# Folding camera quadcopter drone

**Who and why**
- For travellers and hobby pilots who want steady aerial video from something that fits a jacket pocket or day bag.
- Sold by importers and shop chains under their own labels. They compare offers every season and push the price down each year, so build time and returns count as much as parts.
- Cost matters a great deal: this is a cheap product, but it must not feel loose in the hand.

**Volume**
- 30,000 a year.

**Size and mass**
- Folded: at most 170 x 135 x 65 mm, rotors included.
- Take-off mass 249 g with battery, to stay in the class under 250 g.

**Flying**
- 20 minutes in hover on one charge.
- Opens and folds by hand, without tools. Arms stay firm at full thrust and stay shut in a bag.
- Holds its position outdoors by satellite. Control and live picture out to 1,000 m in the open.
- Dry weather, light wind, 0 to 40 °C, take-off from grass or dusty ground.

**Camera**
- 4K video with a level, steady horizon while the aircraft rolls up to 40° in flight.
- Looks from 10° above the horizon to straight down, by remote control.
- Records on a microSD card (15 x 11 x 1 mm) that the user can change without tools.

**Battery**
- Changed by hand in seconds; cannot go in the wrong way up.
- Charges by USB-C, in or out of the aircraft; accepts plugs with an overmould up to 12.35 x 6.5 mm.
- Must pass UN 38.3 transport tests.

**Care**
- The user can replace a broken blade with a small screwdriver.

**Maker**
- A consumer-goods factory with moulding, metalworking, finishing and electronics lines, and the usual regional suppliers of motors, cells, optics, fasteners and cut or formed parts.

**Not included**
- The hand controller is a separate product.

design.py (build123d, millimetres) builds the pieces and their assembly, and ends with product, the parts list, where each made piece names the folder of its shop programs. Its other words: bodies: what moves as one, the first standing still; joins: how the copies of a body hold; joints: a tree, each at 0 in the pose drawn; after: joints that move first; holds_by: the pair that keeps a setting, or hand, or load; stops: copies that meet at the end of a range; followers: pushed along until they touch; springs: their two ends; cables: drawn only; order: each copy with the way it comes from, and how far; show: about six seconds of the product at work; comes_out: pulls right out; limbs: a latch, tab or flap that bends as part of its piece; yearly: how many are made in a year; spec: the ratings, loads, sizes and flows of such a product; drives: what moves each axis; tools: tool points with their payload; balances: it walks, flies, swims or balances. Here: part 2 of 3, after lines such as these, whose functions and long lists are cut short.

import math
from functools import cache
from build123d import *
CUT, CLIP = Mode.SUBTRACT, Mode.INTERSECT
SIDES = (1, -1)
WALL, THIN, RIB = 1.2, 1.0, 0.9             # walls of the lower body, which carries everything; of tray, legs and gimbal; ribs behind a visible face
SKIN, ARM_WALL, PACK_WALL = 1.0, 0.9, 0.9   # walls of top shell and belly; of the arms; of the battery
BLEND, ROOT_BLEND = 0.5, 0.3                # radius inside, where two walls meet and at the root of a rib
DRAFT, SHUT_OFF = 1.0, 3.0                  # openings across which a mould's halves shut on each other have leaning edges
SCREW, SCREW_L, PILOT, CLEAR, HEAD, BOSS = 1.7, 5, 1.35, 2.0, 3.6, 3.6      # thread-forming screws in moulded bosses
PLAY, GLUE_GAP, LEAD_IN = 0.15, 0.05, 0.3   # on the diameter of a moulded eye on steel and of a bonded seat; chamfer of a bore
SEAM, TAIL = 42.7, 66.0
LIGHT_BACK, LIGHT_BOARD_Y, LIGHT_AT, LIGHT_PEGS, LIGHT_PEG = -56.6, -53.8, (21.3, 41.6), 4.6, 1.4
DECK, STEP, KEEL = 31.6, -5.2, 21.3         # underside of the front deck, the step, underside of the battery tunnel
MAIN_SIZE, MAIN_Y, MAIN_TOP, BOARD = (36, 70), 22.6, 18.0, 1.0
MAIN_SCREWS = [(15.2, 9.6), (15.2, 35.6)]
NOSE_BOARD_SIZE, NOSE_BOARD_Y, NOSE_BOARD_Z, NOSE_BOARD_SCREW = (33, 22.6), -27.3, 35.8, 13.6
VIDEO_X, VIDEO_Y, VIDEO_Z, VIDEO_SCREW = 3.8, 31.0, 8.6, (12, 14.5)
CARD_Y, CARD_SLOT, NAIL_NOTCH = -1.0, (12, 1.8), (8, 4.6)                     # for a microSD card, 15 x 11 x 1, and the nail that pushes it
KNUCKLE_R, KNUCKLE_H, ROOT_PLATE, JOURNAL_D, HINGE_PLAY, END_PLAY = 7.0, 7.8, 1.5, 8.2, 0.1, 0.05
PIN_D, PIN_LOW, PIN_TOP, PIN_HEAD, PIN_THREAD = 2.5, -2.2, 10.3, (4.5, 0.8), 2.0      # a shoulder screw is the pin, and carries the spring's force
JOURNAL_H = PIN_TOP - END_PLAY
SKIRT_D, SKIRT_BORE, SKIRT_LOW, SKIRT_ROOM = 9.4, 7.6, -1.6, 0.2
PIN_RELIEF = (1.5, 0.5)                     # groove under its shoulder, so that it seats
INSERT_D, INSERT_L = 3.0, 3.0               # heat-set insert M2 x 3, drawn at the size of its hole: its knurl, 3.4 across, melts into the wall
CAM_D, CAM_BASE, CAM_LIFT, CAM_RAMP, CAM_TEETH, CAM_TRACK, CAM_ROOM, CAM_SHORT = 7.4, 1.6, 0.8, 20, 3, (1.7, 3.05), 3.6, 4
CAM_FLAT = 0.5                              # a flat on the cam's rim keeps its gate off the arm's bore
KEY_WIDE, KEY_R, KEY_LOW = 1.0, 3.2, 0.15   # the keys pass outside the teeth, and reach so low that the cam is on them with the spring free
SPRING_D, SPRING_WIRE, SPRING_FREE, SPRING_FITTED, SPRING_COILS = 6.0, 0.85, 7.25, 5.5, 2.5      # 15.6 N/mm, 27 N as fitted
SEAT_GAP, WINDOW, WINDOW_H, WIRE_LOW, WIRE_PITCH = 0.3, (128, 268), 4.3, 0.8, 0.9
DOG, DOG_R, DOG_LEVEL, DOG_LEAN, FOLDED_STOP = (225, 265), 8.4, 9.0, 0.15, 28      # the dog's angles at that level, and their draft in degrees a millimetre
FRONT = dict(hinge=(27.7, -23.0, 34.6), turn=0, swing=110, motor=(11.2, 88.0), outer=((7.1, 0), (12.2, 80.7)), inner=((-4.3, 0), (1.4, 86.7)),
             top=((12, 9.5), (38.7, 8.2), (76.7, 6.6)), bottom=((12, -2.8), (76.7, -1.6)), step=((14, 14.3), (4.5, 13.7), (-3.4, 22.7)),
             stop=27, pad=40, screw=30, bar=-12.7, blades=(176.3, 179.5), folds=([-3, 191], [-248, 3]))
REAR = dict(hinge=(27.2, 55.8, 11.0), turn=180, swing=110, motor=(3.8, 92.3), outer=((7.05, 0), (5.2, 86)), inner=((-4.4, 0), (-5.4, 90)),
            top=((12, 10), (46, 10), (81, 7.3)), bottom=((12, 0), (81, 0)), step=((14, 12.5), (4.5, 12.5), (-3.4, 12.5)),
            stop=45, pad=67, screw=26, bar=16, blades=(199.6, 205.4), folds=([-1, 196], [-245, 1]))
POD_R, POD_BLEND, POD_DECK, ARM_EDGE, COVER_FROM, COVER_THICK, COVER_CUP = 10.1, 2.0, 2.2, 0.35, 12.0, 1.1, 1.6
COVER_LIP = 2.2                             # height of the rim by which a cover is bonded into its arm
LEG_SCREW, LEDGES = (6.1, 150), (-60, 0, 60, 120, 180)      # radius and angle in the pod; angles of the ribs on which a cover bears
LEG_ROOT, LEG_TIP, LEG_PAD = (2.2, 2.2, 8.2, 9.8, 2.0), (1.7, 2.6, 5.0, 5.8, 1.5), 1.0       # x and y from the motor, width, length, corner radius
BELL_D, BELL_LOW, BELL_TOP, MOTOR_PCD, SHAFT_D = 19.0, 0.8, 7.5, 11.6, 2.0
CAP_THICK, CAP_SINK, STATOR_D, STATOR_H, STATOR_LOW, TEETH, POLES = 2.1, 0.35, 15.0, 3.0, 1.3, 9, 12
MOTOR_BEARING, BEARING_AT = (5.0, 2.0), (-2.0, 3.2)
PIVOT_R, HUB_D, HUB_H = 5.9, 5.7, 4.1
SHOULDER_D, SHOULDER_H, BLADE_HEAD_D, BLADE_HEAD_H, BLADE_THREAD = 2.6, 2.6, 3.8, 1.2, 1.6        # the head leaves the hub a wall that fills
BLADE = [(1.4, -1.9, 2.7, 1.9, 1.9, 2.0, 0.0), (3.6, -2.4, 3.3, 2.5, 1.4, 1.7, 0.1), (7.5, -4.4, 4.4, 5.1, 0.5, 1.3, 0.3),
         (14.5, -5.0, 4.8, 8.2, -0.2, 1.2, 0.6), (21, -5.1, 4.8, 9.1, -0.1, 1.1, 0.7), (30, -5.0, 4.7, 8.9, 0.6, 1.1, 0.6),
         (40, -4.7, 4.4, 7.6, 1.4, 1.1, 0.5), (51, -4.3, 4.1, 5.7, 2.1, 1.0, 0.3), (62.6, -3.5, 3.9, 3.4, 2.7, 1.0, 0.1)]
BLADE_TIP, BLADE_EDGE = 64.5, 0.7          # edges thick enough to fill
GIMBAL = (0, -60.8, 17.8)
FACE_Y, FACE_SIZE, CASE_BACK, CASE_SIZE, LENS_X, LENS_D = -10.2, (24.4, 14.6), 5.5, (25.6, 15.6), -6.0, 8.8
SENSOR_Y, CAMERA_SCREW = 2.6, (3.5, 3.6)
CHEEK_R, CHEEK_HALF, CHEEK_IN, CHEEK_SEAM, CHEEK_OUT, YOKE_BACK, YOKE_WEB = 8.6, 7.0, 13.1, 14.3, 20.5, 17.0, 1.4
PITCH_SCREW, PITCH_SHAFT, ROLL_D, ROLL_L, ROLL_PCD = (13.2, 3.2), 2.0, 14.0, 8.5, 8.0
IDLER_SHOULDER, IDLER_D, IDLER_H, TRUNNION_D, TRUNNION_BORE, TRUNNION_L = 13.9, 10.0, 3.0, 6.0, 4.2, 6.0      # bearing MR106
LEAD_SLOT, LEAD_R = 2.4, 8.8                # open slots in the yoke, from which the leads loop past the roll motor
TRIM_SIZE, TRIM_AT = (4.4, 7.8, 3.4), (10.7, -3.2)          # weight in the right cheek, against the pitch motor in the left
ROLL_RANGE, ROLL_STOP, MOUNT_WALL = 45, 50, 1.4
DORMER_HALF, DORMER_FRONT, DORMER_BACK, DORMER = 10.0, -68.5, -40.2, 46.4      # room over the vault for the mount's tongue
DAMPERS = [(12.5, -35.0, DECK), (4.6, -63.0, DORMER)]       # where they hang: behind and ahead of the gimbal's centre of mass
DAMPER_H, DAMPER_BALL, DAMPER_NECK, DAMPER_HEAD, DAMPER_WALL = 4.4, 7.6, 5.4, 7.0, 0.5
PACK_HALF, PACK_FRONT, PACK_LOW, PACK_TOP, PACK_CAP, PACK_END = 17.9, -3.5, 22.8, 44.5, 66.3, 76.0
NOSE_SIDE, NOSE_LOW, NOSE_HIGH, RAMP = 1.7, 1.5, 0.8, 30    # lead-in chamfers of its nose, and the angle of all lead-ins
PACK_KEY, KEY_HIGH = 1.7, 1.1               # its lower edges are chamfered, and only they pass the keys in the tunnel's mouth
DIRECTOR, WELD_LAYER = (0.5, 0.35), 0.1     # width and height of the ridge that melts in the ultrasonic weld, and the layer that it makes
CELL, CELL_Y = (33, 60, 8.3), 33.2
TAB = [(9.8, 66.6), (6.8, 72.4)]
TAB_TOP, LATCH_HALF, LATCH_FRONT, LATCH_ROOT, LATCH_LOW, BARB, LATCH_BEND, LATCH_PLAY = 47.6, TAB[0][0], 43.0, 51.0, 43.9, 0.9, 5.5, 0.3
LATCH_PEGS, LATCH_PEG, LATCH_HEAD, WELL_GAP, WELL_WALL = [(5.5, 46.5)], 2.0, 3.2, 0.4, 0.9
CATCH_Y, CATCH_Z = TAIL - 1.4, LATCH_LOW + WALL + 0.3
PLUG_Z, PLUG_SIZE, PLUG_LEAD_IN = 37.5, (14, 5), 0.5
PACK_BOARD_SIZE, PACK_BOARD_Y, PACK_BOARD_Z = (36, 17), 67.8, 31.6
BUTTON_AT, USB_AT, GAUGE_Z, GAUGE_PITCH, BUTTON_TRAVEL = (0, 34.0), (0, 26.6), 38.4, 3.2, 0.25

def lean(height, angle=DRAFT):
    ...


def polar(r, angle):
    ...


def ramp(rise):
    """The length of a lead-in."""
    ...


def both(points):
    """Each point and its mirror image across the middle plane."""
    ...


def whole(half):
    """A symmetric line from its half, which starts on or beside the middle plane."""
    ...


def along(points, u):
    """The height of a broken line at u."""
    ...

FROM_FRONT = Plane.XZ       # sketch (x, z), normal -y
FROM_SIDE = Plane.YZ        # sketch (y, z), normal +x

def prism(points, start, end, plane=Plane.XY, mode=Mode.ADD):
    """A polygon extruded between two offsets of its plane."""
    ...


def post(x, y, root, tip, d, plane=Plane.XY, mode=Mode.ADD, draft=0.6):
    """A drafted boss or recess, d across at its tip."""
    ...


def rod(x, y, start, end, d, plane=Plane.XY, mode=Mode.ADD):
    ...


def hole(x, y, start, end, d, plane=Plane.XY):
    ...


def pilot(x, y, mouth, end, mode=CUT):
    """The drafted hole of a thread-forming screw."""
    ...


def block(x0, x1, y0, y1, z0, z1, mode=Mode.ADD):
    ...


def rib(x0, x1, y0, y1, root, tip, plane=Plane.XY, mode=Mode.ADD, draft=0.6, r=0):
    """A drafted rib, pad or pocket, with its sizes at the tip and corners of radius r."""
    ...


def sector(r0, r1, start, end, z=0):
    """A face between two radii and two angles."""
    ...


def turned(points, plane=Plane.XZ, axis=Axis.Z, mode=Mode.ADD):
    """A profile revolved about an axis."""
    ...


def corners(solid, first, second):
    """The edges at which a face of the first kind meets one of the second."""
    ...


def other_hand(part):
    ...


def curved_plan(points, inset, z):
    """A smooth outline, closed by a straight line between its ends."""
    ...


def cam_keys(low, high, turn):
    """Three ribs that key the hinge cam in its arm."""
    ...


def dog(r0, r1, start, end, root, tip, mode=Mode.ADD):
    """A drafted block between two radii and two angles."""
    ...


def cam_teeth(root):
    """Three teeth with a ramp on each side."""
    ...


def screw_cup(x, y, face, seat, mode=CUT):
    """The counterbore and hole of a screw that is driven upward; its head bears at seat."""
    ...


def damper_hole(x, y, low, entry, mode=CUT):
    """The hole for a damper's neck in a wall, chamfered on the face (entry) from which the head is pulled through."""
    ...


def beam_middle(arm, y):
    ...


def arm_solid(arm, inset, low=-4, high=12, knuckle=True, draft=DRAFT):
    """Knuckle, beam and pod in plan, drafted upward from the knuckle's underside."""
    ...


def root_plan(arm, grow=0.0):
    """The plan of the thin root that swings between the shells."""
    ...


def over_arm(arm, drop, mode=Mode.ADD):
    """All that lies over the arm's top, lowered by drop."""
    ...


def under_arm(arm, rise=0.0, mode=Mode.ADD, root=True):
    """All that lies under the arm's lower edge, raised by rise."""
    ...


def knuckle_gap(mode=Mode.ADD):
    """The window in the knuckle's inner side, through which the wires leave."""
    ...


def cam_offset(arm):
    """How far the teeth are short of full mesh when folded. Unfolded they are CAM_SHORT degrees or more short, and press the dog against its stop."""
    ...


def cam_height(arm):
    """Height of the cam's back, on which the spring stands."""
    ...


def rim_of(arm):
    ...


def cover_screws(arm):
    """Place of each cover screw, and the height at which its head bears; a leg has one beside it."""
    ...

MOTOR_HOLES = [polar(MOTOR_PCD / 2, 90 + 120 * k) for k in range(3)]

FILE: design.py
def build_arm(arm):
    (mx, my), rim = arm["motor"], rim_of(arm)
    deck = rim - POD_DECK - WALL
    with BuildPart() as ledge:
        rib(POD_R - 2.7, POD_R - 0.7, -THIN / 2, THIN / 2, deck + WALL / 2, arm["bottom"][-1][1] + COVER_LIP)
    with BuildPart() as room:
        add(arm_solid(arm, ARM_WALL, -5))
        over_arm(arm, ARM_WALL, CUT)
        post(mx, my, rim + 1, deck, 2 * POD_R - 0.5, mode=CUT, draft=1)
        fillet(corners(room, lambda face: face.normal_at().Z > 0.9, lambda face: 0.005 < face.normal_at().Z < 0.1 and face.bounding_box().min.Z < 0), BLEND)
    with BuildPart() as beam:
        add(arm_solid(arm, 0))
        over_arm(arm, 0, CUT)
        under_arm(arm, mode=CUT)
        for on_root in (False, True):
            tops = [face for face in beam.faces() if face.normal_at().Z > 0.9 and (face.center().Y < COVER_FROM + 3) == on_root]
            flanks = [edge for face in beam.faces() if (0.005 if on_root else -0.005) < face.normal_at().Z < 0.1 for edge in face.edges()]
            fillet([edge for face in tops for edge in face.edges() if edge in flanks], ARM_EDGE)
        add(room.part, mode=CUT)
        with BuildPart(mode=CUT) as recess:
            post(mx, my, rim + 1, rim - POD_DECK, 2 * (POD_R - THIN) - 0.4, draft=1)
            fillet(recess.faces().sort_by(Axis.Z)[0].edges(), BLEND)
        # Motor deck
        hole(mx, my, deck - 1, rim, 5)
        for hx, hy in MOTOR_HOLES:
            hole(mx + hx, my + hy, deck - 1, rim, 1.8)
        rib(mx - 2, mx + 2, my - 8.4, my - 3.8, rim, deck - 1, mode=CUT, r=1)
        with Locations((mx, my, 0)), Locations(*[Rot(0, 0, angle) for angle in LEDGES]):
            add(ledge.part)
        # Knuckle with its webs, its dog, its skirt, and the pocket for cam and spring
        under_plate = KNUCKLE_H - THIN / 2
        loft([sector(4.2, KNUCKLE_R - 0.6, WINDOW[1] - 2, WINDOW[1] + arc, z) for arc, z in ((18, 0), (20, under_plate))], ruled=True)
        rib(1.4, 1.4 + WALL, 3, COVER_FROM, under_plate, 0)
        dog(JOURNAL_D / 2 - 0.2, DOG_R, *DOG, WINDOW_H - 0.5, JOURNAL_H - 0.2)
        knuckle_gap(CUT)
        post(0, 0, under_plate, SKIRT_LOW, SKIRT_D)
        post(0, 0, under_plate, JOURNAL_H, JOURNAL_D)
        r = SKIRT_BORE / 2
        turned([(0, SKIRT_LOW), (r + LEAD_IN, SKIRT_LOW), (r, SKIRT_LOW + LEAD_IN), (r, 0), (r - lean(CAM_ROOM, 0.6), CAM_ROOM), (0, CAM_ROOM)], mode=CUT)
        cam_keys(KEY_LOW, CAM_ROOM, 90 - cam_offset(arm))
        post(0, 0, CAM_ROOM, cam_height(arm) + SPRING_FITTED, SPRING_D + 0.2, mode=CUT)
        hole(0, 0, 0, JOURNAL_H, PIN_D + HINGE_PLAY)
        for sx, sy, seat in cover_screws(arm):
            in_pod = sy > my
            post(sx, sy, deck + WALL / 2 if in_pod else along(arm["top"], sy) - ARM_WALL / 2, seat + THIN, BOSS - 0.2)
            if in_pod:
                post(sx, sy, deck + WALL / 2, rim - 0.1, BOSS - 0.2)
            pilot(sx, sy, seat + THIN, seat + SCREW_L + 0.5)
        if arm is FRONT:        # vent beside the pod
            rib(beam_middle(arm, 70) + 1.4, beam_middle(arm, 70) + 2.8, 68.1, 72.5, rim + 2, rim - 1.5, mode=CUT)
    return beam.part


def leg_body(inset, past=0.0):
    """The leg as a solid, from the cover down to its pad."""
    root, tip, ends = FRONT["bottom"][-1][1], LEG_PAD - FRONT["hinge"][2], []
    for z in (root + THIN / 2 + past, tip - past):
        x, y, wide, long, r = (a + (b - a) * (root - z) / (root - tip) for a, b in zip(LEG_ROOT, LEG_TIP))
        with BuildSketch(Plane.XY.offset(z)) as end:
            with Locations(Vector(FRONT["motor"]) + (x, y)):
                RectangleRounded(wide - 2 * inset, long - 2 * inset, r - inset)
        ends.append(end.sketch)
    with BuildPart() as leg:
        loft(ends, ruled=True)
    return leg.part


def build_cover(arm):
    """The strip that closes the arm from below. Bonded all along its rim, it makes a tube of the channel, stiff in twist"""
    (mx, my), low, inset = arm["motor"], arm["bottom"][-1][1], ARM_WALL + GLUE_GAP
    with BuildPart() as ribs:       # they carry a leg's walls across the pod to the rim
        x, y, wide, long, _ = LEG_ROOT
        for side in SIDES:
            with Locations((mx + x + side * (wide - THIN) / 2, my, low)):
                Box(THIN, 2 * POD_R, 4 * COVER_LIP)
            with Locations((mx, my + y + side * (long - THIN) / 2, low)):
                Box(2 * POD_R, THIN, 4 * COVER_LIP)
        rod(mx, my, low - 5, low + 5, 2 * (POD_R - inset), mode=CLIP)
    with BuildPart() as trough:
        add(arm_solid(arm, inset + THIN, -5, knuckle=False, draft=0))
        under_arm(arm, COVER_THICK, CUT, root=False)
        if arm is FRONT:
            add(ribs.part, mode=CUT)
    with BuildPart() as cover:
        under_arm(arm, COVER_LIP, root=False)
        under_arm(arm, 0, CUT, root=False)
        add(arm_solid(arm, inset, knuckle=False), mode=CLIP)
        add(trough.part, mode=CUT)
        prism(root_plan(arm, 0.2), -5, 5, mode=CUT)
        for sx, sy, seat in cover_screws(arm):
            post(sx, sy, seat - COVER_CUP + THIN / 2, seat + THIN, HEAD + 1.8)
            screw_cup(sx, sy, seat - COVER_CUP, seat)
        if arm is FRONT:
            add(leg_body(0))
            add(leg_body(THIN, 1), mode=CUT)
    return cover.part


@cache
def make_front_arm_left():
    return build_arm(FRONT)


def make_front_arm_right():
    return other_hand(make_front_arm_left())


@cache
def make_rear_arm_right():
    return build_arm(REAR)


def make_rear_arm_left():
    return other_hand(make_rear_arm_right())


@cache
def make_leg_cover_left():
    return build_cover(FRONT)


def make_leg_cover_right():
    return other_hand(make_leg_cover_left())


@cache
def make_arm_cover_right():
    return build_cover(REAR)


def make_arm_cover_left():
    return other_hand(make_arm_cover_right())


def make_leg_pad():
    w, l = (v / 2 for v in LEG_TIP[2:4])
    with BuildPart() as pad:
        rib(0.1 - w, w - 0.1, 0.1 - l, l - 0.1, LEG_PAD, 0, draft=5, r=1.4)
        rib(THIN - w + 0.05, w - THIN - 0.05, THIN - l + 0.05, l - THIN - 0.05, LEG_PAD, LEG_PAD + 2.5, r=0.5)      # stub
    return pad.part


def make_hinge_cam():
    """A face cam that slides on the arm's keys; with the teeth of the seat it makes the hinge's detent"""
    with BuildPart() as cam:
        rod(0, 0, 0, CAM_BASE, CAM_D)
        cam_teeth(CAM_BASE)
        with PolarLocations(KEY_R + 0.45, CAM_TEETH, start_angle=-90):
            Box(1, KEY_WIDE + 0.1, 4 * CAM_BASE, mode=CUT)
        block(-CAM_D / 2, CAM_D / 2, CAM_D / 2 - CAM_FLAT, CAM_D, 0, CAM_BASE, CUT)
        hole(0, 0, 0, CAM_BASE, PIN_D + PLAY)
    return cam.part


def make_hinge_spring():
    with BuildPart() as spring:
        rod(0, 0, 0, SPRING_FITTED, SPRING_D)
        hole(0, 0, 0, SPRING_FITTED, SPRING_D - 2 * SPRING_WIRE)
    return spring.part


def hinge_screw_profile(thread):
    (head, high), tip = PIN_HEAD, PIN_LOW - PIN_TOP - INSERT_L
    return [(0, tip), (thread / 2 - 0.2, tip), (thread / 2, tip + 0.2), (thread / 2, tip + INSERT_L), (PIN_D / 2, tip + INSERT_L), (PIN_D / 2, 0),
            (head / 2, 0), (head / 2, high - 0.2), (head / 2 - 0.2, high), (0, high)]


def make_hinge_screw():
    """M2 shoulder screw with a cross recess and a patch of locking compound"""
    with BuildPart() as screw:
        turned(hinge_screw_profile(PIN_THREAD))
        (d, wide), shoulder = PIN_RELIEF, PIN_LOW - PIN_TOP
        turned([(d / 2, shoulder - wide), (PIN_D, shoulder - wide), (PIN_D, shoulder), (d / 2, shoulder)], mode=CUT)
        prism(CROSS, PIN_HEAD[1] - CROSS_DEEP, PIN_HEAD[1], mode=CUT)
    return screw.part


# ---------------------------------------------------------------- rotors
def blade_rows(count=22):
    """The blade's table at close steps, on curves that never overshoot it, and the rounded tip."""
    rates = [[(q - p) / (b[0] - a[0]) for p, q in zip(a, b)] for a, b in zip(BLADE, BLADE[1:])]
    slopes = [rates[0], *([2 * p * q / (p + q) if p * q > 0 else 0 for p, q in zip(a, b)] for a, b in zip(rates, rates[1:])), rates[-1]]
    rows = []
    for i in range(count):
        s = BLADE[0][0] + (BLADE[-1][0] - BLADE[0][0]) * (1 - math.cos(math.pi * (0.1 + 0.8 * i / (count - 1))) / math.cos(math.pi * 0.1)) / 2
        k = min(sum(row[0] <= s for row in BLADE[1:]), len(BLADE) - 2)
        h = BLADE[k + 1][0] - BLADE[k][0]
        t = (s - BLADE[k][0]) / h
        rows.append([(1 + 2 * t) * (1 - t) ** 2 * a + t * (1 - t) ** 2 * h * p + t * t * (3 - 2 * t) * b + t * t * (t - 1) * h * q
                     for a, b, p, q in zip(BLADE[k], BLADE[k + 1], slopes[k], slopes[k + 1])])
    _, lx, lz, tx, tz, thick, camber = rows[-1]
    for s, share in (((BLADE[-1][0] + BLADE_TIP) / 2 + 0.2, 0.04), (BLADE_TIP, 0.14)):
        rows.append([s, lx + (tx - lx) * share, lz + (tz - lz) * share, tx - (tx - lx) * share, tz - (tz - lz) * share, thick, camber])
    return rows


AIRFOIL = ((0, 0), (0.1, 0.75), (0.3, 1), (0.55, 0.95), (0.8, 0.65), (1, 0))     # share of the chord, share of the thickness


def airfoil(row, side):
    """The upper (1), middle (0) or lower (-1) line of a blade's section."""
    _, lx, lz, tx, tz, thick, camber = row
    points = [Vector(lx + (tx - lx) * u, lz + (tz - lz) * u + 4 * camber * u * (1 - u) + side * (BLADE_EDGE + (thick - BLADE_EDGE) * full) / 2) for u, full in AIRFOIL]
    return Edge.make_spline(points, parameters=[u for u, _ in AIRFOIL])


@cache
def make_blade_anticlockwise():
    sections = []
    for row in blade_rows():
        upper, lower = airfoil(row, 1), airfoil(row, -1)
        with BuildSketch(FROM_FRONT.offset(-row[0])) as section:
            with BuildLine():
                add([upper, lower])
                Line(upper @ 0, lower @ 0)
                Line(upper @ 1, lower @ 1)
            make_face()
        sections.append(section.sketch)
    with BuildPart() as blade:
        rod(0, 0, 0, HUB_H, HUB_D)
        fillet(blade.edges().sort_by(Axis.Z)[-1], 0.25)
        loft(sections)
        hole(0, 0, SHOULDER_H - PLAY, HUB_H + 1, BLADE_HEAD_D + 0.22)
        hole(0, 0, -1, HUB_H, SHOULDER_D + PLAY)
    return blade.part


def make_blade_clockwise():
    return other_hand(make_blade_anticlockwise())


CROSS = [(0.25, 0.25), (0.25, 1.1), (-0.25, 1.1), (-0.25, 0.25), (-1.1, 0.25), (-1.1, -0.25), (-0.25, -0.25), (-0.25, -1.1),
         (0.25, -1.1), (0.25, -0.25), (1.1, -0.25), (1.1, 0.25)]
CROSS_DEEP = 0.9


def blade_screw_profile(thread):
    top = SHOULDER_H + BLADE_HEAD_H
    return [(0, -CAP_THICK), (thread / 2 - 0.15, -CAP_THICK), (thread / 2, 0.15 - CAP_THICK), (thread / 2, 0), (SHOULDER_D / 2, 0), (SHOULDER_D / 2, SHOULDER_H),
            (BLADE_HEAD_D / 2, SHOULDER_H), (BLADE_HEAD_D / 2, top - 0.2), (BLADE_HEAD_D / 2 - 0.2, top), (0, top)]


def make_blade_screw():
    """M1.6 shoulder screw with a cross recess and a patch of locking compound."""
    top = SHOULDER_H + BLADE_HEAD_H
    with BuildPart() as screw:
        turned(blade_screw_profile(BLADE_THREAD))
        prism(CROSS, top - CROSS_DEEP, top, mode=CUT)
    return screw.part


# The size 1503 outrunner, bought as a unit
TUBE_D = MOTOR_BEARING[0] + 1.2
RING_IN = BELL_D - 1.2


def make_motor_base():
    with BuildPart() as base:
        with BuildSketch(Plane.XY.offset(-POD_DECK)):
            Circle(3.7)
            with PolarLocations(MOTOR_PCD / 4, 3, start_angle=90):
                SlotCenterToCenter(MOTOR_PCD / 2, 3.2)
        extrude(amount=2.2)
        rod(0, 0, 0, BEARING_AT[1] + MOTOR_BEARING[1], TUBE_D)
        hole(0, 0, -3, 6, MOTOR_BEARING[0] - 0.8)
        hole(0, 0, -3, BEARING_AT[0] + MOTOR_BEARING[1], MOTOR_BEARING[0])
        hole(0, 0, BEARING_AT[1], 6, MOTOR_BEARING[0])
        for x, y in MOTOR_HOLES:
            hole(x, y, -3, 0, 1.6)
    return base.part


def make_motor_stator():
    with BuildPart() as stator:
        with BuildSketch(Plane.XY.offset(STATOR_LOW)):
            Circle(STATOR_D / 2)
            Circle(STATOR_D / 2 - 0.6, mode=CUT)
            with PolarLocations(STATOR_D / 2, TEETH, start_angle=180 / TEETH):
                Rectangle(2, 1.2, mode=CUT)
            with PolarLocations(5.2, TEETH):
                Rectangle(3.8, 1.3)
            Circle(3.8)
            Circle(TUBE_D / 2, mode=CUT)
        extrude(amount=STATOR_H)
    return stator.part


def make_motor_winding():
    """Nine coils and the wire that links them."""
    with BuildPart() as coils:
        for k in range(TEETH):
            tooth = Plane(origin=(0, 0, STATOR_LOW + STATOR_H / 2), x_dir=polar(1, 90 + k * 360 / TEETH), z_dir=polar(1, k * 360 / TEETH))
            rib(-1.25, 1.25, -2.25, 2.25, 6.6, 3.9, tooth, draft=3, r=1.1)
        turned([(3.5, 0.6), (4.3, 0.6), (4.3, 1.3), (3.5, 1.3)])
        add(make_motor_stator(), mode=CUT)
    return coils.part


def make_motor_bearing():
    """Shielded ball bearing 2 x 5 x 2."""
    d, h = MOTOR_BEARING
    with BuildPart() as bearing:
        turned([(SHAFT_D / 2 + 0.01, 0), (1.4, 0), (1.4, 0.15), (2.1, 0.15), (2.1, 0), (d / 2, 0), (d / 2, h), (2.1, h), (2.1, h - 0.15), (1.4, h - 0.15), (1.4, h), (SHAFT_D / 2 + 0.01, h)])
    return bearing.part


def make_motor_bell():
    """The steel ring with its twelve magnets."""
    r = BELL_D / 2
    with BuildPart() as bell:
        turned([(RING_IN / 2, BELL_LOW), (r - 0.15, BELL_LOW), (r, BELL_LOW + 0.15), (r, BELL_TOP - 0.4), (r - 0.3, BELL_TOP - 0.1), (RING_IN / 2, BELL_TOP - 0.1)])
        for k in range(POLES):
            extrude(sector(STATOR_D / 2 + 0.25, RING_IN / 2 + 0.1, k * 360 / POLES - 12, k * 360 / POLES + 12, STATOR_LOW - 0.3), amount=STATOR_H + 0.6, dir=(0, 0, 1))
    return bell.part


def make_motor_cap():
    """The dark cap: a rim, and a bar that carries the shaft and the blade screws."""
    with BuildPart() as cap:
        with BuildSketch(Plane.XY.offset(BELL_TOP - CAP_THICK)):
            Circle(RING_IN / 2)
            with BuildSketch(mode=CUT) as windows:
                Circle(RING_IN / 2 - 1.3)
                Rectangle(BELL_D, 4.6, mode=CUT)
                Circle(3, mode=CUT)
                fillet(windows.vertices(), 0.8)
        extrude(amount=CAP_THICK)
        hole(0, 0, 0, BELL_TOP, SHAFT_D)
        for side in SIDES:
            hole(side * PIVOT_R, 0, 0, BELL_TOP, BLADE_THREAD)
            post(side * PIVOT_R, 0, BELL_TOP, BELL_TOP - CAP_SINK, BLADE_THREAD, mode=CUT, draft=20)
    return cap.part


def make_motor_shaft():
    """The shaft with its retaining collar."""
    low = BEARING_AT[0] - 0.05
    with BuildPart() as shaft:
        turned([(0, low - 1.1), (1, low - 1.1), (1, low - 0.6), (1.7, low - 0.6), (1.7, low), (1, low), (1, BELL_TOP), (0.8, BELL_TOP + 0.2), (0, BELL_TOP + 0.2)])
    return shaft.part


# ---------------------------------------------------------------- gimbal and camera
def camera_body(inset, back=CASE_BACK):
    ends = []
    for y in (FACE_Y + (inset + 0.5 if inset else 0), back):
        share = (y - FACE_Y) / (CASE_BACK - FACE_Y)
        with BuildSketch(FROM_FRONT.offset(-y)) as end:
            RectangleRounded(*(a + (b - a) * share - 2 * inset for a, b in zip(FACE_SIZE, CASE_SIZE)), 2.8 - inset)
        ends.append(end.sketch)
    with BuildPart() as solid:
        loft(ends, ruled=True)
    return solid.part


def faceplate_outline(grow=0.0):
    return FACE_SIZE[0] - 1.8 + grow, FACE_SIZE[1] - 1.8 + grow, 1.9 + grow / 2


FILM, LENS_HOLE = 0.3, LENS_D + 0.2


def pitch_flat(start, end, mode=Mode.ADD, gap=0.0):
    """The pitch motor's shaft with its flat."""
    with BuildSketch(FROM_SIDE.offset(start)) as section:
        Circle((PITCH_SHAFT + gap) / 2)
        with Locations((0, (PITCH_SHAFT + gap) / 2 + 0.2)):
            Rectangle(PITCH_SHAFT, 1, mode=CUT)
    extrude(section.sketch, amount=end - start, mode=mode)


@cache
def make_camera_case():
    with BuildPart() as case:
        add(camera_body(0))
        fillet(case.faces().sort_by(Axis.Y)[0].edges(), 0.35)
        add(camera_body(THIN, CASE_BACK + 1), mode=CUT)
        with BuildSketch(FROM_FRONT.offset(-FACE_Y)):
            RectangleRounded(*faceplate_outline(0.1))
        extrude(amount=-FILM, mode=CUT)
        # Seats of shaft and trunnion, and posts of the sensor board
        rib(9.6, 11.7, -2.2, 2.2, -FACE_Y - 1, -SENSOR_Y, FROM_FRONT)
        rib(-11.8, -10.9, -TRUNNION_D / 2 - 1.2, TRUNNION_D / 2 + 1.2, -FACE_Y - 1, -TRUNNION_D / 2 - 1.2, FROM_FRONT)
        for side in SIDES:
            post(CAMERA_SCREW[0], side * CAMERA_SCREW[1], -FACE_Y - 1, -SENSOR_Y, BOSS, FROM_FRONT)
            rib(CAMERA_SCREW[0] - 1.2, CAMERA_SCREW[0] + 1.2, side * (CAMERA_SCREW[1] + 1), side * 6.9, -FACE_Y - 1, -SENSOR_Y, FROM_FRONT)
            hole(CAMERA_SCREW[0], side * CAMERA_SCREW[1], -SENSOR_Y, 6 - SENSOR_Y, PILOT, FROM_FRONT)
        hole(LENS_X, 0, 8, 12, LENS_D + 0.1, FROM_FRONT)
        pitch_flat(9, 14, CUT, GLUE_GAP)
        hole(0, 0, -14, -10, TRUNNION_D, FROM_SIDE)
    return case.part


@cache
def make_camera_back():
    w, h = (v / 2 for v in CASE_SIZE)
    with BuildPart() as back:
        rib(0.1 - w, w - 0.1, 0.1 - h, h - 0.1, -CASE_BACK, -CASE_BACK - THIN, FROM_FRONT, draft=5, r=2.7)
        rib(1.15 - w, w - 1.15, 1.15 - h, h - 1.15, -CASE_BACK, 1 - CASE_BACK, FROM_FRONT, r=1.7)
        rib(2.05 - w, w - 2.05, 2.05 - h, h - 2.05, 2 - CASE_BACK, -CASE_BACK, FROM_FRONT, CUT, r=0.8)
        for k in range(5):      # cooling fins
            rib(-10 + 2.2 * k, -9.1 + 2.2 * k, -4.5, 4.5, -CASE_BACK - THIN, -CASE_BACK - THIN - 1, FROM_FRONT)
        for side in SIDES:
            post(CAMERA_SCREW[0], side * CAMERA_SCREW[1], -CASE_BACK, -SENSOR_Y - 0.8, BOSS + 0.2, FROM_FRONT)
            hole(CAMERA_SCREW[0], side * CAMERA_SCREW[1], 0, -10, CLEAR, FROM_FRONT)
    return back.part


def make_faceplate():
    with BuildPart() as plate:
        with BuildSketch():
            RectangleRounded(*faceplate_outline())
            with Locations((LENS_X, 0)):
                Circle(LENS_HOLE / 2, mode=CUT)
        extrude(amount=FILM)
    return plate.part


def make_camera_module():
    """Sensor board with the socket of its lead, holder and M7 lens barrel, drawn along z from the front of the board."""
    front = SENSOR_Y - FACE_Y + 0.2
    with BuildPart() as module:
        block(-4.2, 13, -5.8, 5.8, -0.8, 0)
        block(-4.2, 4.2, -4.2, 4.2, 0, 0.9)
        block(4.8, 7.2, -5.4, 5.4, 0, 1)
        turned([(0, 0), (3.5, 0), (3.5, front - 3), (LENS_D / 2, front - 3), (LENS_D / 2, front - 0.2), (LENS_D / 2 - 0.2, front), (3.7, front), (3.5, front - 0.3),
                (3.2, front - 0.3), (2.5, front - 0.55), (2.5, front - 0.64), (2.8, front - 0.79), (2.8, front - 1.4), (0, front - 1.4)])
        for side in SIDES:
            hole(CAMERA_SCREW[0] - LENS_X, side * CAMERA_SCREW[1], -1, 1, CLEAR)
    return module.part


def make_camera_lens():
    low = SENSOR_Y - FACE_Y - 1.2
    with BuildPart() as lens:
        with BuildSketch(Plane.XZ):
            with BuildLine():
                Polyline((0, low + 1.3), (0, low), (2.8, low), (2.8, low + 0.6))
                TangentArc((0, low + 1.3), (2.8, low + 0.6), tangent=(1, 0))
            make_face()
        revolve(axis=Axis.Z)
    return lens.part

def cheek_outline(inset, x):
    with BuildSketch(FROM_SIDE.offset(x)) as outline:
        Circle(CHEEK_R)
        with Locations((YOKE_BACK / 2, 0)):
            Rectangle(YOKE_BACK, 2 * CHEEK_HALF)
        fillet([v for v in outline.vertices() if 1 < v.X < YOKE_BACK - 1], 8)
        if inset:
            offset(amount=-inset, kind=Kind.INTERSECTION)
    return outline.sketch


ROLL_HOLES = [polar(ROLL_PCD / 2, 90 + 120 * k) for k in range(3)]
MOUNT_TOP = DECK - DAMPER_H - GIMBAL[2]
ROLL_LUG_DROP, ROLL_LUG_END = 2.5, 21.2
ROLL_LUG = (MOUNT_TOP - WALL + ROLL_LUG_DROP * math.cos(math.radians(ROLL_STOP))) / math.sin(math.radians(ROLL_STOP))
YOKE_FRONT, FORK_FACE, PITCH_PILOT = 11.6, [(CHEEK_IN + 0.2, -10), (CHEEK_IN - 0.1, YOKE_BACK)], 1.1


@cache
def make_yoke():
    with BuildPart() as side_plate:
        extrude(cheek_outline(0, CHEEK_IN - 0.2), amount=CHEEK_SEAM - CHEEK_IN + 0.2)
        prism([(0, -10), *FORK_FACE, (0, YOKE_BACK)], -10, 10, mode=CUT)
        extrude(cheek_outline(THIN + 0.08, CHEEK_SEAM), amount=0.8)         # lip that locates the cover
        extrude(cheek_outline(THIN + 0.85, CHEEK_SEAM), amount=0.8, mode=CUT)
    with BuildPart() as yoke:
        rib(-CHEEK_IN - 0.4, CHEEK_IN + 0.4, 0.15 - CHEEK_HALF, CHEEK_HALF - 0.15, -YOKE_BACK, -YOKE_FRONT, FROM_FRONT)
        rib(-CHEEK_IN - 1, CHEEK_IN + 1, 1.3 - CHEEK_HALF, CHEEK_HALF - 1.3, 1 - YOKE_FRONT, YOKE_WEB - YOKE_BACK, FROM_FRONT, CUT)
        add([side_plate.part, other_hand(side_plate.part)])
        # Seats of the motors and the idler bearing, and ways of the leads
        hole(0, 0, 12, 15, 5, FROM_SIDE)
        for side in SIDES:
            rib(10.4, CHEEK_IN + 0.4, side * 1.7, side * (CHEEK_HALF - 0.8), YOKE_WEB - YOKE_BACK, -YOKE_FRONT, FROM_FRONT)
            rib(side * (ROLL_LUG - 2.4), side * ROLL_LUG, -ROLL_LUG_DROP - 3.5, -ROLL_LUG_DROP, 0.5 - YOKE_BACK, -ROLL_LUG_END, FROM_FRONT)       # meets the mount's plate at the end of the roll
            hole(PITCH_SCREW[0], side * PITCH_SCREW[1], 10, 15, PITCH_PILOT, FROM_SIDE)
            block(side * (LEAD_R - LEAD_SLOT / 2), side * 16, PITCH_SCREW[0] - 1.2, YOKE_BACK + 1, -LEAD_SLOT / 2, LEAD_SLOT / 2, CUT)
        post(0, 0, -CHEEK_SEAM, -IDLER_SHOULDER - IDLER_H, IDLER_D + 2, FROM_SIDE)
        hole(0, 0, -IDLER_SHOULDER, -18, IDLER_D + GLUE_GAP, FROM_SIDE)
        post(0, 0, -IDLER_SHOULDER - IDLER_H, LEAD_IN - IDLER_SHOULDER - IDLER_H, IDLER_D + GLUE_GAP, FROM_SIDE, CUT, 20)
        hole(0, 0, -12, -18, IDLER_D - 1.2, FROM_SIDE)
        hole(0, 0, -10, -18, 3, FROM_FRONT)
        for x, z in ROLL_HOLES:
            hole(x, z, -10, -18, 1.8, FROM_FRONT)
    return yoke.part


@cache
def make_cheek_cover():
    deep = CHEEK_OUT - CHEEK_SEAM
    with BuildPart() as cover:
        loft([cheek_outline(0, CHEEK_SEAM), cheek_outline(lean(deep), CHEEK_OUT - 0.8), cheek_outline(0.9, CHEEK_OUT)], ruled=True)
        with BuildPart(mode=CUT) as room:
            loft([cheek_outline(THIN, CHEEK_SEAM), cheek_outline(THIN + lean(deep), CHEEK_OUT - THIN)], ruled=True)
            fillet(room.faces().sort_by(Axis.X)[-1].edges(), BLEND)
    return cover.part


NECK_Y, NECK_HALF, TONGUE_TOP = DORMER_BACK - 1 - WALL - GIMBAL[1], 6.0, DORMER - DAMPER_H - GIMBAL[2]


@cache
def make_gimbal_mount():
    """A plate on the rear dampers, a neck and tongue that reach over the camera to the front ones, and a wall that carries the roll motor"""
    top, wall, edge = MOUNT_TOP, YOKE_BACK + ROLL_L, DAMPER_NECK / 2 + 1.7
    (x, back), (nose_x, front) = [(x, y - GIMBAL[1]) for x, y, _ in DAMPERS]
    with BuildPart() as mount:
        rib(-x - edge, x + edge, NECK_Y, wall + 5.5, top, top - WALL, r=3)
        with BuildSketch(FROM_FRONT.offset(-wall)):
            Polygon((-ROLL_D / 2 - 1, top - 0.5), (-ROLL_D / 2 + 0.3, -ROLL_D / 2 + 2), (-4, -ROLL_D / 2), (4, -ROLL_D / 2), (ROLL_D / 2 - 0.3, -ROLL_D / 2 + 2), (ROLL_D / 2 + 1, top - 0.5), align=None)
        extrude(amount=-MOUNT_WALL)
        prism([(wall + MOUNT_WALL, top - WALL), (wall + MOUNT_WALL - lean(top + ROLL_D / 2, 0.6), -ROLL_D / 2), (wall + 2, -ROLL_D / 2), (wall + 2, top - WALL)], -10, 10, FROM_SIDE, CUT)
        for side in SIDES:      # gussets
            prism([(wall + 1, top - 0.5), (wall + 1, 2), (wall + 1.4, 2), (wall + 5, top - 0.5)], side * 6.2, side * 7.2, FROM_SIDE)
        # The neck leans forward, so that both its faces draw
        foot, head = NECK_Y, NECK_Y - lean(TONGUE_TOP - top)
        with BuildSketch(FROM_SIDE) as neck:
            Polygon((foot, top - WALL), (foot + WALL, top), (head + WALL, TONGUE_TOP), (head, TONGUE_TOP - WALL), align=None)
        with BuildPart():
            extrude(neck.sketch, amount=NECK_HALF + 1, both=True)
            rib(-NECK_HALF, NECK_HALF, head - 1, foot + 2, top - WALL, TONGUE_TOP, mode=CLIP, draft=SHUT_OFF)
        with BuildSketch(Plane.XY.offset(TONGUE_TOP - WALL)) as tongue:
            Polygon(*whole([(nose_x + edge, front - edge), (nose_x + edge, front + edge), (NECK_HALF, head - 4), (NECK_HALF, head + WALL)]), align=None)
            fillet(tongue.vertices().group_by(Axis.Y)[0], 3)
        extrude(tongue.sketch, amount=WALL, dir=(0, 0, 1))
        # Its spine lies in the wedge that the cheeks never sweep
        with BuildPart():
            prism([(front + edge, TONGUE_TOP - WALL), (foot, top + 3.9), (foot + WALL / 2, top + 3.9), (head + WALL / 2, TONGUE_TOP - WALL / 2), (front + edge, TONGUE_TOP - WALL / 2)], -2, 2, FROM_SIDE)
            rib(-THIN / 2, THIN / 2, front, foot + WALL, TONGUE_TOP, top + 3, mode=CLIP)
        prism([(foot + WALL / 2, top), (foot + WALL / 2, top + 3.2), (wall + 2, top)], -THIN / 2, THIN / 2, FROM_SIDE)
        for dx, dy, level in both([(x, back, top), (nose_x, front, TONGUE_TOP)]):
            damper_hole(dx, dy, level - WALL, level)
        hole(0, 0, -wall + 1, -wall - 3, 3, FROM_FRONT)
        for hx, hz in ROLL_HOLES:
            hole(hx, hz, -wall + 1, -wall - 3, 1.8, FROM_FRONT)
    return mount.part


def damper_line(inset, end):
    """The ball of a damper from neck to neck, inside (inset) or outside, and each neck as far as end."""
    neck, half = DAMPER_NECK / 2 - inset, DAMPER_H / 2 - inset * 0.4
    ThreePointArc((neck, -half), (DAMPER_BALL / 2 - inset, 0), (neck, half))
    for way in SIDES:
        Line((neck, way * half), (neck, way * end))


@cache
def damper_hollow():
    with BuildPart() as hollow:
        with BuildSketch(Plane.XZ):
            with BuildLine():
                damper_line(DAMPER_WALL, 20)
                Polyline((DAMPER_NECK / 2 - DAMPER_WALL, 20), (0, 20), (0, -20), (DAMPER_NECK / 2 - DAMPER_WALL, -20))
            make_face()
        revolve(axis=Axis.Z)
    return hollow.part


def make_damper():
    """A hollow ball of 25 Shore A. Its hollow, pointed heads fold as tweezers pull them through"""
    seat, tip = DAMPER_H / 2 + WALL, DAMPER_NECK / 2 - 0.15
    with BuildPart() as damper:
        with BuildSketch(Plane.XZ):
            with BuildLine():
                damper_line(0, seat)
                head = [(DAMPER_NECK / 2, seat), (DAMPER_HEAD / 2, seat), (DAMPER_HEAD / 2, seat + 0.25), (tip, seat + 1.1), (0, seat + 1.1)]
                Polyline(*head, *[(r, -z) for r, z in head[::-1]])
            make_face()
        revolve(axis=Axis.Z)
        add(damper_hollow(), mode=CUT)
    return damper.part


def make_trunnion():
    """A hollow pin through the idler bearing. The camera's micro-coaxial lead runs in it; its plugs, 3 x 1 in section, pass lengthwise"""
    r, bore = (TRUNNION_D - GLUE_GAP) / 2, TRUNNION_BORE / 2
    with BuildPart() as pin:
        turned([(bore, -TRUNNION_L), (r - 0.15, -TRUNNION_L), (r, 0.3 - TRUNNION_L), (r, 0), (r + 0.55, 0), (r + 0.55, 0.7), (bore + LEAD_IN, 0.7), (bore, 0.7 - LEAD_IN)])
    return pin.part


def make_trim_weight():
    with BuildPart() as weight:
        Box(*TRIM_SIZE)
    return weight.part


def make_pitch_stator():
    """Base plate with two ears, pilot, and wound stator."""
    with BuildPart() as stator:
        with BuildSketch(FROM_SIDE.offset(CHEEK_SEAM)):
            Circle(6.5)
            with Locations((7.5, 0)):
                Rectangle(15, 9.8)
            with Locations((14, 0)):
                Rectangle(6, 2.4, mode=CUT)
            with Locations(*[(PITCH_SCREW[0], side * PITCH_SCREW[1]) for side in SIDES]):
                Circle(0.8, mode=CUT)
        extrude(amount=0.8)
        rod(0, 0, CHEEK_IN + 0.3, CHEEK_SEAM, 4.95, FROM_SIDE)
        rod(0, 0, CHEEK_SEAM, 17.9, 9.6, FROM_SIDE)
        hole(0, 0, 12, 19, PITCH_SHAFT + 0.04, FROM_SIDE)
    return stator.part


def make_pitch_rotor():
    with BuildPart() as rotor:
        rod(0, 0, CHEEK_SEAM + 1.1, 18.9, 12.6, FROM_SIDE)
        hole(0, 0, CHEEK_SEAM, 18, 10, FROM_SIDE)
        pitch_flat(9.7, 18.5)
    return rotor.part


def make_roll_rotor():
    """Bell and shaft, drawn along z from the face that carries the yoke."""
    with BuildPart() as rotor:
        turned([(0, 0), (ROLL_D / 2, 0), (ROLL_D / 2, 5.8), (5.6, 5.8), (5.6, 2.3), (1.5, 2.3), (1.5, ROLL_L - 0.2), (0, ROLL_L - 0.2)])
        for x, y in ROLL_HOLES:
            hole(x, -y, 0, 2.3, 1.6)
    return rotor.part


def make_roll_stator():
    with BuildPart() as stator:
        turned([(1.52, 2.4), (5.3, 2.4), (5.3, 6.1), (ROLL_D / 2, 6.1), (ROLL_D / 2, ROLL_L), (1.52, ROLL_L)])
        for x, y in ROLL_HOLES:
            hole(x, -y, ROLL_L - 2.4, ROLL_L, 1.6)
    return stator.part


# ---------------------------------------------------------------- battery
CAP_PLAN = [(0, PACK_END), (8, PACK_END - 0.5), (15, PACK_END - 2), (20, PACK_END - 4.4), (22.6, PACK_CAP + 1.6), (23, PACK_CAP - 2)]


@cache
def pack_body(inset, upper, blend=0.0):
    """The battery as a solid, above or below its seam: a box for the cells, and a cap that closes the tail."""
    way, past = (1 if upper else -1), inset
    box_end = PACK_TOP - inset if upper else PACK_LOW + inset
    cap_end = 50 if upper else KEEL + 0.4 + inset
    with BuildPart() as cap:
        loft([curved_plan(whole(CAP_PLAN)[::-1], inset + (z - SEAM) * way * lean(1, 8 if upper else 1), z) for z in (SEAM - way * past, cap_end)], ruled=True)
        prism([(PACK_CAP + inset + (z - SEAM) * way * lean(1, 0.6), z) for z in (10, 60)] + [(50, 60), (50, 10)], -30, 30, FROM_SIDE, CUT)
        if upper:
            with BuildSketch(FROM_FRONT.offset(-PACK_CAP + 2)) as crown:
                with BuildLine():
                    ThreePointArc((-25, 45.6 - inset), (0, 47.2 - inset), (25, 45.6 - inset))
                    Polyline((25, 45.6 - inset), (25, 60), (-25, 60), (-25, 45.6 - inset))
                make_face()
            extrude(amount=16, dir=(0, 1, -0.2), mode=CUT)
        elif blend:
            fillet(cap.faces().sort_by(Axis.Z)[0].edges().sort_by(Axis.Y)[-1], blend)
    ends = []
    for z in (SEAM - way * past, box_end):
        with BuildSketch(Plane.XY.offset(z)) as end:
            Polygon(*whole([(PACK_HALF - NOSE_SIDE, PACK_FRONT), (PACK_HALF, PACK_FRONT + ramp(NOSE_SIDE)), (PACK_HALF, PACK_CAP + 1.6 + inset)]), align=None)
            offset(amount=-inset - (z - SEAM) * way * lean(1, 0.6), kind=Kind.INTERSECTION)
        ends.append(end.sketch)
    with BuildPart() as solid:
        loft(ends, ruled=True)
        rise, face = (NOSE_HIGH, PACK_TOP) if upper else (NOSE_LOW, PACK_LOW)
        edge = face - way * (rise + inset / math.cos(math.radians(RAMP)))
        prism([(PACK_FRONT - ramp(1), edge - way), (PACK_FRONT + ramp(4), edge + 4 * way), (PACK_FRONT - ramp(1), edge + 4 * way)], -30, 30, FROM_SIDE, CUT)
        if not upper:
            corner = PACK_HALF - lean(SEAM - PACK_LOW, 0.6) - PACK_KEY - inset * math.sqrt(2)
            for side in SIDES:
                prism([(side * (corner - 1), PACK_LOW - 1), (side * (corner + 5), PACK_LOW - 1), (side * (corner + 5), PACK_LOW + 5)], -80, 10, FROM_FRONT, CUT)
            if blend:
                fillet(solid.edges().filter_by(lambda edge: edge.center().Z < SEAM and edge.center().Y < PACK_CAP), blend)
        add(cap.part)
    return solid.part


def pack_ports(start=PACK_BOARD_Y + 3.5, end=PACK_END + 2, mode=Mode.ADD):
    """Openings in the cap: button, way of a USB-C plug (overmould 12.35 x 6.5 at most) and four charge lights."""
    with BuildSketch(FROM_FRONT.offset(-start)) as ports:
        with Locations(BUTTON_AT):
            Circle(2.8)
        with Locations(USB_AT):
            RectangleRounded(12.6, 6.8, 2.5)
        with Locations((0, GAUGE_Z)), GridLocations(GAUGE_PITCH, 1, 4, 1):
            Circle(0.6)
    extrude(ports.sketch, amount=start - end, mode=mode)


def socket_notch(mode=Mode.ADD):
    rib(-PLUG_SIZE[0] / 2 - 0.05, PLUG_SIZE[0] / 2 + 0.05, PACK_FRONT - 1, PACK_FRONT + 2, SEAM + 1, PLUG_Z - PLUG_SIZE[1] / 2, mode=mode, draft=SHUT_OFF)


@cache
def make_battery_case():
    low, half, plug = PACK_BOARD_Z - PACK_BOARD_SIZE[1] / 2, PACK_BOARD_SIZE[0] / 2, PLUG_SIZE[0] / 2
    with BuildPart() as fittings:
        for side in SIDES:
            rib(side * (plug + 0.2), side * (plug + 2.3), PACK_FRONT + 0.6, PACK_FRONT + 3.3, PACK_LOW, PLUG_Z + 2.5, draft=0.5)      # cheeks behind the socket's flange
            rib(side * 4.2, side * (4.2 + THIN), PACK_BOARD_Y - 3, PACK_BOARD_Y - 0.15, KEEL, BUTTON_AT[1] + 2, draft=0.5)           # back the board at the USB-C socket and the button
        add(pack_body(PACK_WALL / 2, False), mode=CLIP)
    with BuildPart() as case:
        add(pack_body(0, False))
        add(pack_body(PACK_WALL, False, BLEND), mode=CUT)
        add(fittings.part)
        for side in SIDES:      # the board stands in a slot on each side, and so does the socket's flange
            rib(side * (half - 1), side * (half + 2.2), PACK_CAP + 0.7, PACK_BOARD_Y + BOARD + 1.2, KEEL + 1, SEAM - 3, draft=0.5)
            rib(side * (half - 2), side * (half + 0.05), PACK_BOARD_Y - 0.02, PACK_BOARD_Y + BOARD + 0.02, SEAM, low, mode=CUT, draft=0.5)
            rib(side * (plug - 1), side * (plug + 1.3), PACK_FRONT + THIN + 0.1, PACK_FRONT + THIN + 1.2, SEAM, PLUG_Z - PLUG_SIZE[1] / 2, mode=CUT, draft=0.5)
        pack_ports(mode=CUT)
        socket_notch(CUT)
    return case.part


def latch_plan():
    """The latch from above: a spring arm that ends in the thumb plate."""
    return whole([(LATCH_HALF, LATCH_FRONT), *TAB])


@cache
def latch_well(grow):
    """The closed well in which the latch lies. Its floor shuts the cells off, and stops the thumb plate before the arm is overbent."""
    knee = TAB[0][1] + WALL
    floor = [(30, LATCH_LOW), (LATCH_ROOT, LATCH_LOW), (LATCH_ROOT + 0.2, LATCH_LOW - 0.1), (knee, LATCH_LOW - 0.1 - lean(knee - LATCH_ROOT, LATCH_BEND))]
    with BuildPart() as well:
        ends = []
        for z in (SEAM - 3, TAB_TOP + 1):
            with BuildSketch(Plane.XY.offset(z)) as end:
                Polygon(*latch_plan(), align=None)
                offset(amount=WELL_GAP + grow + (z - LATCH_LOW) * lean(1, 0.6), kind=Kind.INTERSECTION)
            ends.append(end.sketch)
        loft(ends, ruled=True)
        prism([(y, z - grow) for y, z in (*floor, (80, floor[-1][1]))] + [(80, 30), (30, 30)], -20, 20, FROM_SIDE, CUT)
    return well.part


def latch_profile(middle=False):
    """The latch from the side: foot, spring arm, barb with its lead-in, riser and thumb plate."""
    (_, ya), (_, yb) = TAB
    catch, low, top, plate = CATCH_Y - LATCH_PLAY, LATCH_LOW, LATCH_LOW + WALL, TAB_TOP - WALL
    if middle:
        return [(LATCH_FRONT - 20, low + 0.5), (ya + WALL / 2, low + 0.5), (ya + WALL / 2 + 0.1, plate - 0.9), (yb + 20, plate - 0.9)]
    return [(LATCH_FRONT, low), (ya + WALL, low), (ya + WALL + 0.1, plate - 1.3), (yb, plate - 1.6), (yb, TAB_TOP), (ya + 0.1, TAB_TOP), (ya, top),
            (catch, top), (catch, CATCH_Z + BARB), (catch - 0.6, CATCH_Z + BARB), (catch - 3.6, top), (LATCH_FRONT + ramp(0.6), top), (LATCH_FRONT, top - 0.6)]


def latch_peg(x, y, gap=0.0, mode=Mode.ADD):
    """A peg of the lid, staked flush into the latch's countersink."""
    r, top = (LATCH_PEG + gap) / 2, LATCH_LOW + WALL
    turned([(x, LATCH_LOW), (x + r, LATCH_LOW), (x + r, top - LATCH_HEAD / 2 + r), (x + LATCH_HEAD / 2, top), (x, top)], FROM_FRONT.offset(-y), Axis((x, y, 0), (0, 0, 1)), mode)


@cache
def make_battery_latch():
    """About 4 N on the thumb plate free it."""
    with BuildPart() as latch:
        prism(latch_profile(), -LATCH_HALF, LATCH_HALF, FROM_SIDE)
        prism(latch_plan(), 40, 50, mode=CLIP)
        rib(-5.5, 5.5, TAB[0][1] + 2.4, TAB[1][1] - WALL, LATCH_LOW, TAB_TOP - WALL, mode=CUT)      # cored from below
        for x, y in both(LATCH_PEGS):
            latch_peg(x, y, PLAY, CUT)
    return latch.part


def energy_director():
    """The pointed ridge along the middle of the lid's rim."""
    wide, high = DIRECTOR
    with BuildPart() as ridge:
        for side, mode in ((-1, Mode.ADD), (1, CUT)):
            root, crest = (section(pack_body(PACK_WALL / 2 + side * half, True), Plane.XY.offset(SEAM), mode=Mode.PRIVATE) for half in (wide / 2, wide / 10))
            loft([Pos(0, 0, WELD_LAYER) * root, Pos(0, 0, WELD_LAYER - high) * crest], ruled=True, mode=mode)
        socket_notch(CUT)
    return ridge.part


@cache
def make_battery_lid(joined=True):
    """As moulded (not joined), its pegs are long and its rim carries the energy director."""
    with BuildPart() as walls:
        add(latch_well(WELL_WALL))
        with BuildPart(mode=CLIP):
            add(pack_body(PACK_WALL / 2, True))
            block(-20, 20, 30, 80, 30, SEAM)
    with BuildPart() as lid:
        add(pack_body(0, True))
        add(pack_body(PACK_WALL, True), mode=CUT)
        if not joined:
            block(-30, 30, -10, 80, SEAM - 1, SEAM + WELD_LAYER, CUT)
            add(energy_director())
        add(walls.part)
        add(latch_well(0), mode=CUT)
        for x, y in both(LATCH_PEGS):
            if joined:
                latch_peg(x, y)
            else:
                rod(x, y, LATCH_LOW, LATCH_LOW + WALL + 0.5, LATCH_PEG)
        rib(-PLUG_SIZE[0] / 2 - 0.2, PLUG_SIZE[0] / 2 + 0.2, PACK_FRONT + 0.1, PACK_FRONT + THIN, SEAM + 0.2, PLUG_Z + PLUG_SIZE[1] / 2 + 0.05)    # closes the socket's notch
        for side in SIDES:
            rib(side * 15, side * 16, PACK_BOARD_Y - 0.6, PACK_BOARD_Y + 1.2, 45.6, PACK_BOARD_Z + PACK_BOARD_SIZE[1] / 2 + 0.05)                    # holds the board down
            for y in (PACK_FRONT + ramp(NOSE_SIDE) + 0.4, CELL_Y + CELL[1] / 2 + 0.8):       # tongues that locate it in the case, ahead of the cells and behind them
                rib(side * (PACK_HALF - PACK_WALL - 1), side * (PACK_HALF - PACK_WALL - 0.07), y, y + 2.2, PACK_TOP - 0.5, SEAM - 1)
    return lid.part


SWITCH_H, PLUNGER_H, PLUNGER_D, BUTTON_GRIP, BUTTON_TIGHT = 1.5, 3.5, 2.0, 1.8, 0.2
BUTTON_L = PACK_END - (PACK_BOARD_Y + BOARD + SWITCH_H + PLUNGER_H)


def make_power_button():
    """A rubbery cap that is pressed on the switch's stem, drawn from the stem's tip"""
    with BuildPart() as button:
        turned([(0, 0), (0, BUTTON_L + 0.1), (2.2, BUTTON_L), (2.4, BUTTON_L - 0.2), (2.48, -BUTTON_GRIP), (1.1, -BUTTON_GRIP),
                ((PLUNGER_D - BUTTON_TIGHT) / 2, 0.2 - BUTTON_GRIP), ((PLUNGER_D - BUTTON_TIGHT) / 2, 0)])
    return button.part


def make_switch_body():
    with BuildPart() as switch:
        block(-2.6, 2.6, -2.6, 2.6, 0, SWITCH_H)
        hole(0, 0, 0.6, SWITCH_H, PLUNGER_D + 0.1)
    return switch.part


def make_switch_plunger():
    with BuildPart() as plunger:
        rod(0, 0, 0.6 + BUTTON_TRAVEL, SWITCH_H + PLUNGER_H, PLUNGER_D)
    return plunger.part


def make_cell():
    with BuildPart() as cell:
        Box(*CELL)
        fillet(cell.edges().filter_by(Axis.Y), 2)
    return cell.part


BLADES_X = (-4.5, -1.5, 1.5, 4.5)


def make_battery_socket():
    """Drawn from the battery's front face; its flange lies in two grooves of the case, and each slot has a funnel."""
    w, h = (v / 2 for v in PLUG_SIZE)
    with BuildPart() as socket:
        block(-w, w, 0, 5.5, -h, h)
        block(-w - 1.2, w + 1.2, THIN + 0.15, THIN + 1.15, -h, h)
        for x in BLADES_X:
            block(x - 0.3, x + 0.3, 0, 4, -1.7, 1.7, CUT)
            rib(x - 0.3, x + 0.3, -1.7, 1.7, 0, -ramp(PLUG_LEAD_IN), FROM_FRONT, CUT, RAMP)
    return socket.part


def make_battery_plug():
    """Drawn from the battery's front face; its flange lies in two grooves of the lower body, and its blades are pointed."""
    w, h = (v / 2 for v in PLUG_SIZE)
    with BuildPart() as plug:
        block(-w, w, -6.5, 0, -h, h)
        block(-w - 1.2, w + 1.2, -4.6, -3.4, -h, h)
        for x in BLADES_X:
            prism([(x - 0.25, 0), (x + 0.25, 0), (x + 0.25, 3.5), (x + 0.08, 3.8), (x - 0.08, 3.8), (x - 0.25, 3.5)], -1.5, 1.5)
    return plug.part


def make_thermistor():
    """A film sensor, taped on the upper cell."""
    with BuildPart() as film:
        block(-1.5, 1.5, -4, 4, 0, 0.5)
    return film.part


# ---------------------------------------------------------------- boards and bought modules
def bare_board(size, holes=(), d=CLEAR, thick=BOARD, r=1.5):
    with BuildPart() as board:
        with BuildSketch():
            RectangleRounded(*size, r)
            if holes:
                with Locations(*holes):
                    Circle(d / 2, mode=CUT)
        extrude(amount=thick)
    return board.part


MAIN_HOLES = both([(x, y - MAIN_Y) for x, y in MAIN_SCREWS])
NOSE_BOARD_HOLES = both([(NOSE_BOARD_SCREW, 0)])
LIGHT_BOARD_SIZE, LIGHT_BOARD_HOLES = (13, 7), both([(LIGHT_PEGS, 0)])
CAMERA_SOCKET, LOOM_SOCKET, COAX_SOCKETS = -8.5, 1.5, [(7.5, -11.5), (-12.8, -11.7)]       # on the video module


def make_main_board():
    return bare_board(MAIN_SIZE, MAIN_HOLES)


def make_gimbal_board():
    return bare_board(NOSE_BOARD_SIZE, NOSE_BOARD_HOLES)


def make_battery_board():
    return bare_board(PACK_BOARD_SIZE, r=1)


def make_light_board():
    return bare_board(LIGHT_BOARD_SIZE, LIGHT_BOARD_HOLES, LIGHT_PEG + 0.1, 0.8, 1)


def make_video_module():
    """Board with shield can, card socket and the sockets of its leads above, and a finned heat spreader toward the belly's vents."""
    x, y = VIDEO_SCREW
    with BuildPart() as module:
        add(bare_board((2 * x + 5, 2 * y + 5), [(x, -y), (-x, y)]))
        block(-13, -0.5, -10, 10, BOARD, BOARD + 1.8)
        block(0.5, x + 2.5, CARD_Y - 7, CARD_Y + 7, BOARD, BOARD + 1.5)
        block(1, x + 2.5, CARD_Y - 5.6, CARD_Y + 5.6, BOARD + 0.2, BOARD + 1.25, CUT)
        for at, wide, high in ((CAMERA_SOCKET, 10, 1), (LOOM_SOCKET, 6, 2.9)):
            block(at - wide / 2, at + wide / 2, -y - 2.5, -y + 1, BOARD, BOARD + high)
        block(-VIDEO_X - 2.5, -VIDEO_X + 2.5, -y - 2.5, -y + 0.5, -1, 0)
        for at in COAX_SOCKETS:
            rod(*at, BOARD, BOARD + 1.2, 2)
        block(-11, 11, -11, 11, -1.4, 0)
        for k in range(-3, 4):
            block(3 * k - 0.4, 3 * k + 0.4, -11, 11, -3.2, -1.4)
    return module.part


def make_satellite_module():
    """Shield, board with the compass at its front edge, and 18 x 18 x 4 ceramic patch."""
    with BuildPart() as module:
        block(-10, 10, -10, 10, 0, 2)
        rib(-9, 9, -9, 9, 2, 6, draft=0.01, r=2)
        rod(0, 1.5, 6, 6.3, 2)
    return module.part


def make_flow_module():
    with BuildPart() as module:
        turned([(0, -1.6), (1.6, -1.6), (2.2, -2.1), (3, -2.1), (3, 0), (0, 0)])
        block(-4.5, 4.5, -4.5, 4.5, 0, 2)
        block(-7, 7, -5.5, 5.5, 2, 2.8)
    return module.part


def make_antenna():
    with BuildPart() as strip:
        block(0, 0.4, -1.3, 1.3, -24, 0)
    return strip.part


# ---------------------------------------------------------------- standard parts
def pan_screw(d, length, head, high, point=0.0):
    """Pan head screw with a cross recess; the origin lies under its head."""
    with BuildPart() as screw:
        tip = [(0.15, -length), (d / 2, point - length)] if point else [(d / 2 - 0.2, -length), (d / 2, 0.2 - length)]
        turned([(0, -length), *tip, (d / 2, 0), (head / 2, 0), (head / 2, high * 0.55), (head * 0.33, high), (0, high)])
        prism([(x * head / 4, y * head / 4) for x, y in CROSS], high * 0.4, high, mode=CUT)
    return screw.part


def make_shell_screw():
    return pan_screw(SCREW, SCREW_L, 3.2, 1.4, 1.35)


def make_camera_screw():
    return pan_screw(SCREW, 8, 3.2, 1.4, 1.35)


def make_gimbal_screw():
    return pan_screw(1.4, 4, 2.7, 1.15, 1.1)


def make_motor_screw():
    return pan_screw(1.6, 3, 3.2, 1.3)


def ring(inner, outer, high):
    with BuildPart() as part:
        turned([(inner / 2, 0), (outer / 2, 0), (outer / 2, high), (inner / 2, high)])
    return part.part


def make_hinge_insert():
    with BuildPart() as insert:
        rod(0, 0, -INSERT_L, 0, INSERT_D)
        hole(0, 0, -INSERT_L, 0, PIN_THREAD)
    return insert.part


def make_idler_outer_ring():
    return ring(7.4, IDLER_D, IDLER_H)


def make_idler_inner_ring():
    return ring(TRUNNION_D, 7.3, IDLER_H)


# ---------------------------------------------------------------- places
UPWARD = Rot(180, 0, 0)     # a screw that is driven upward
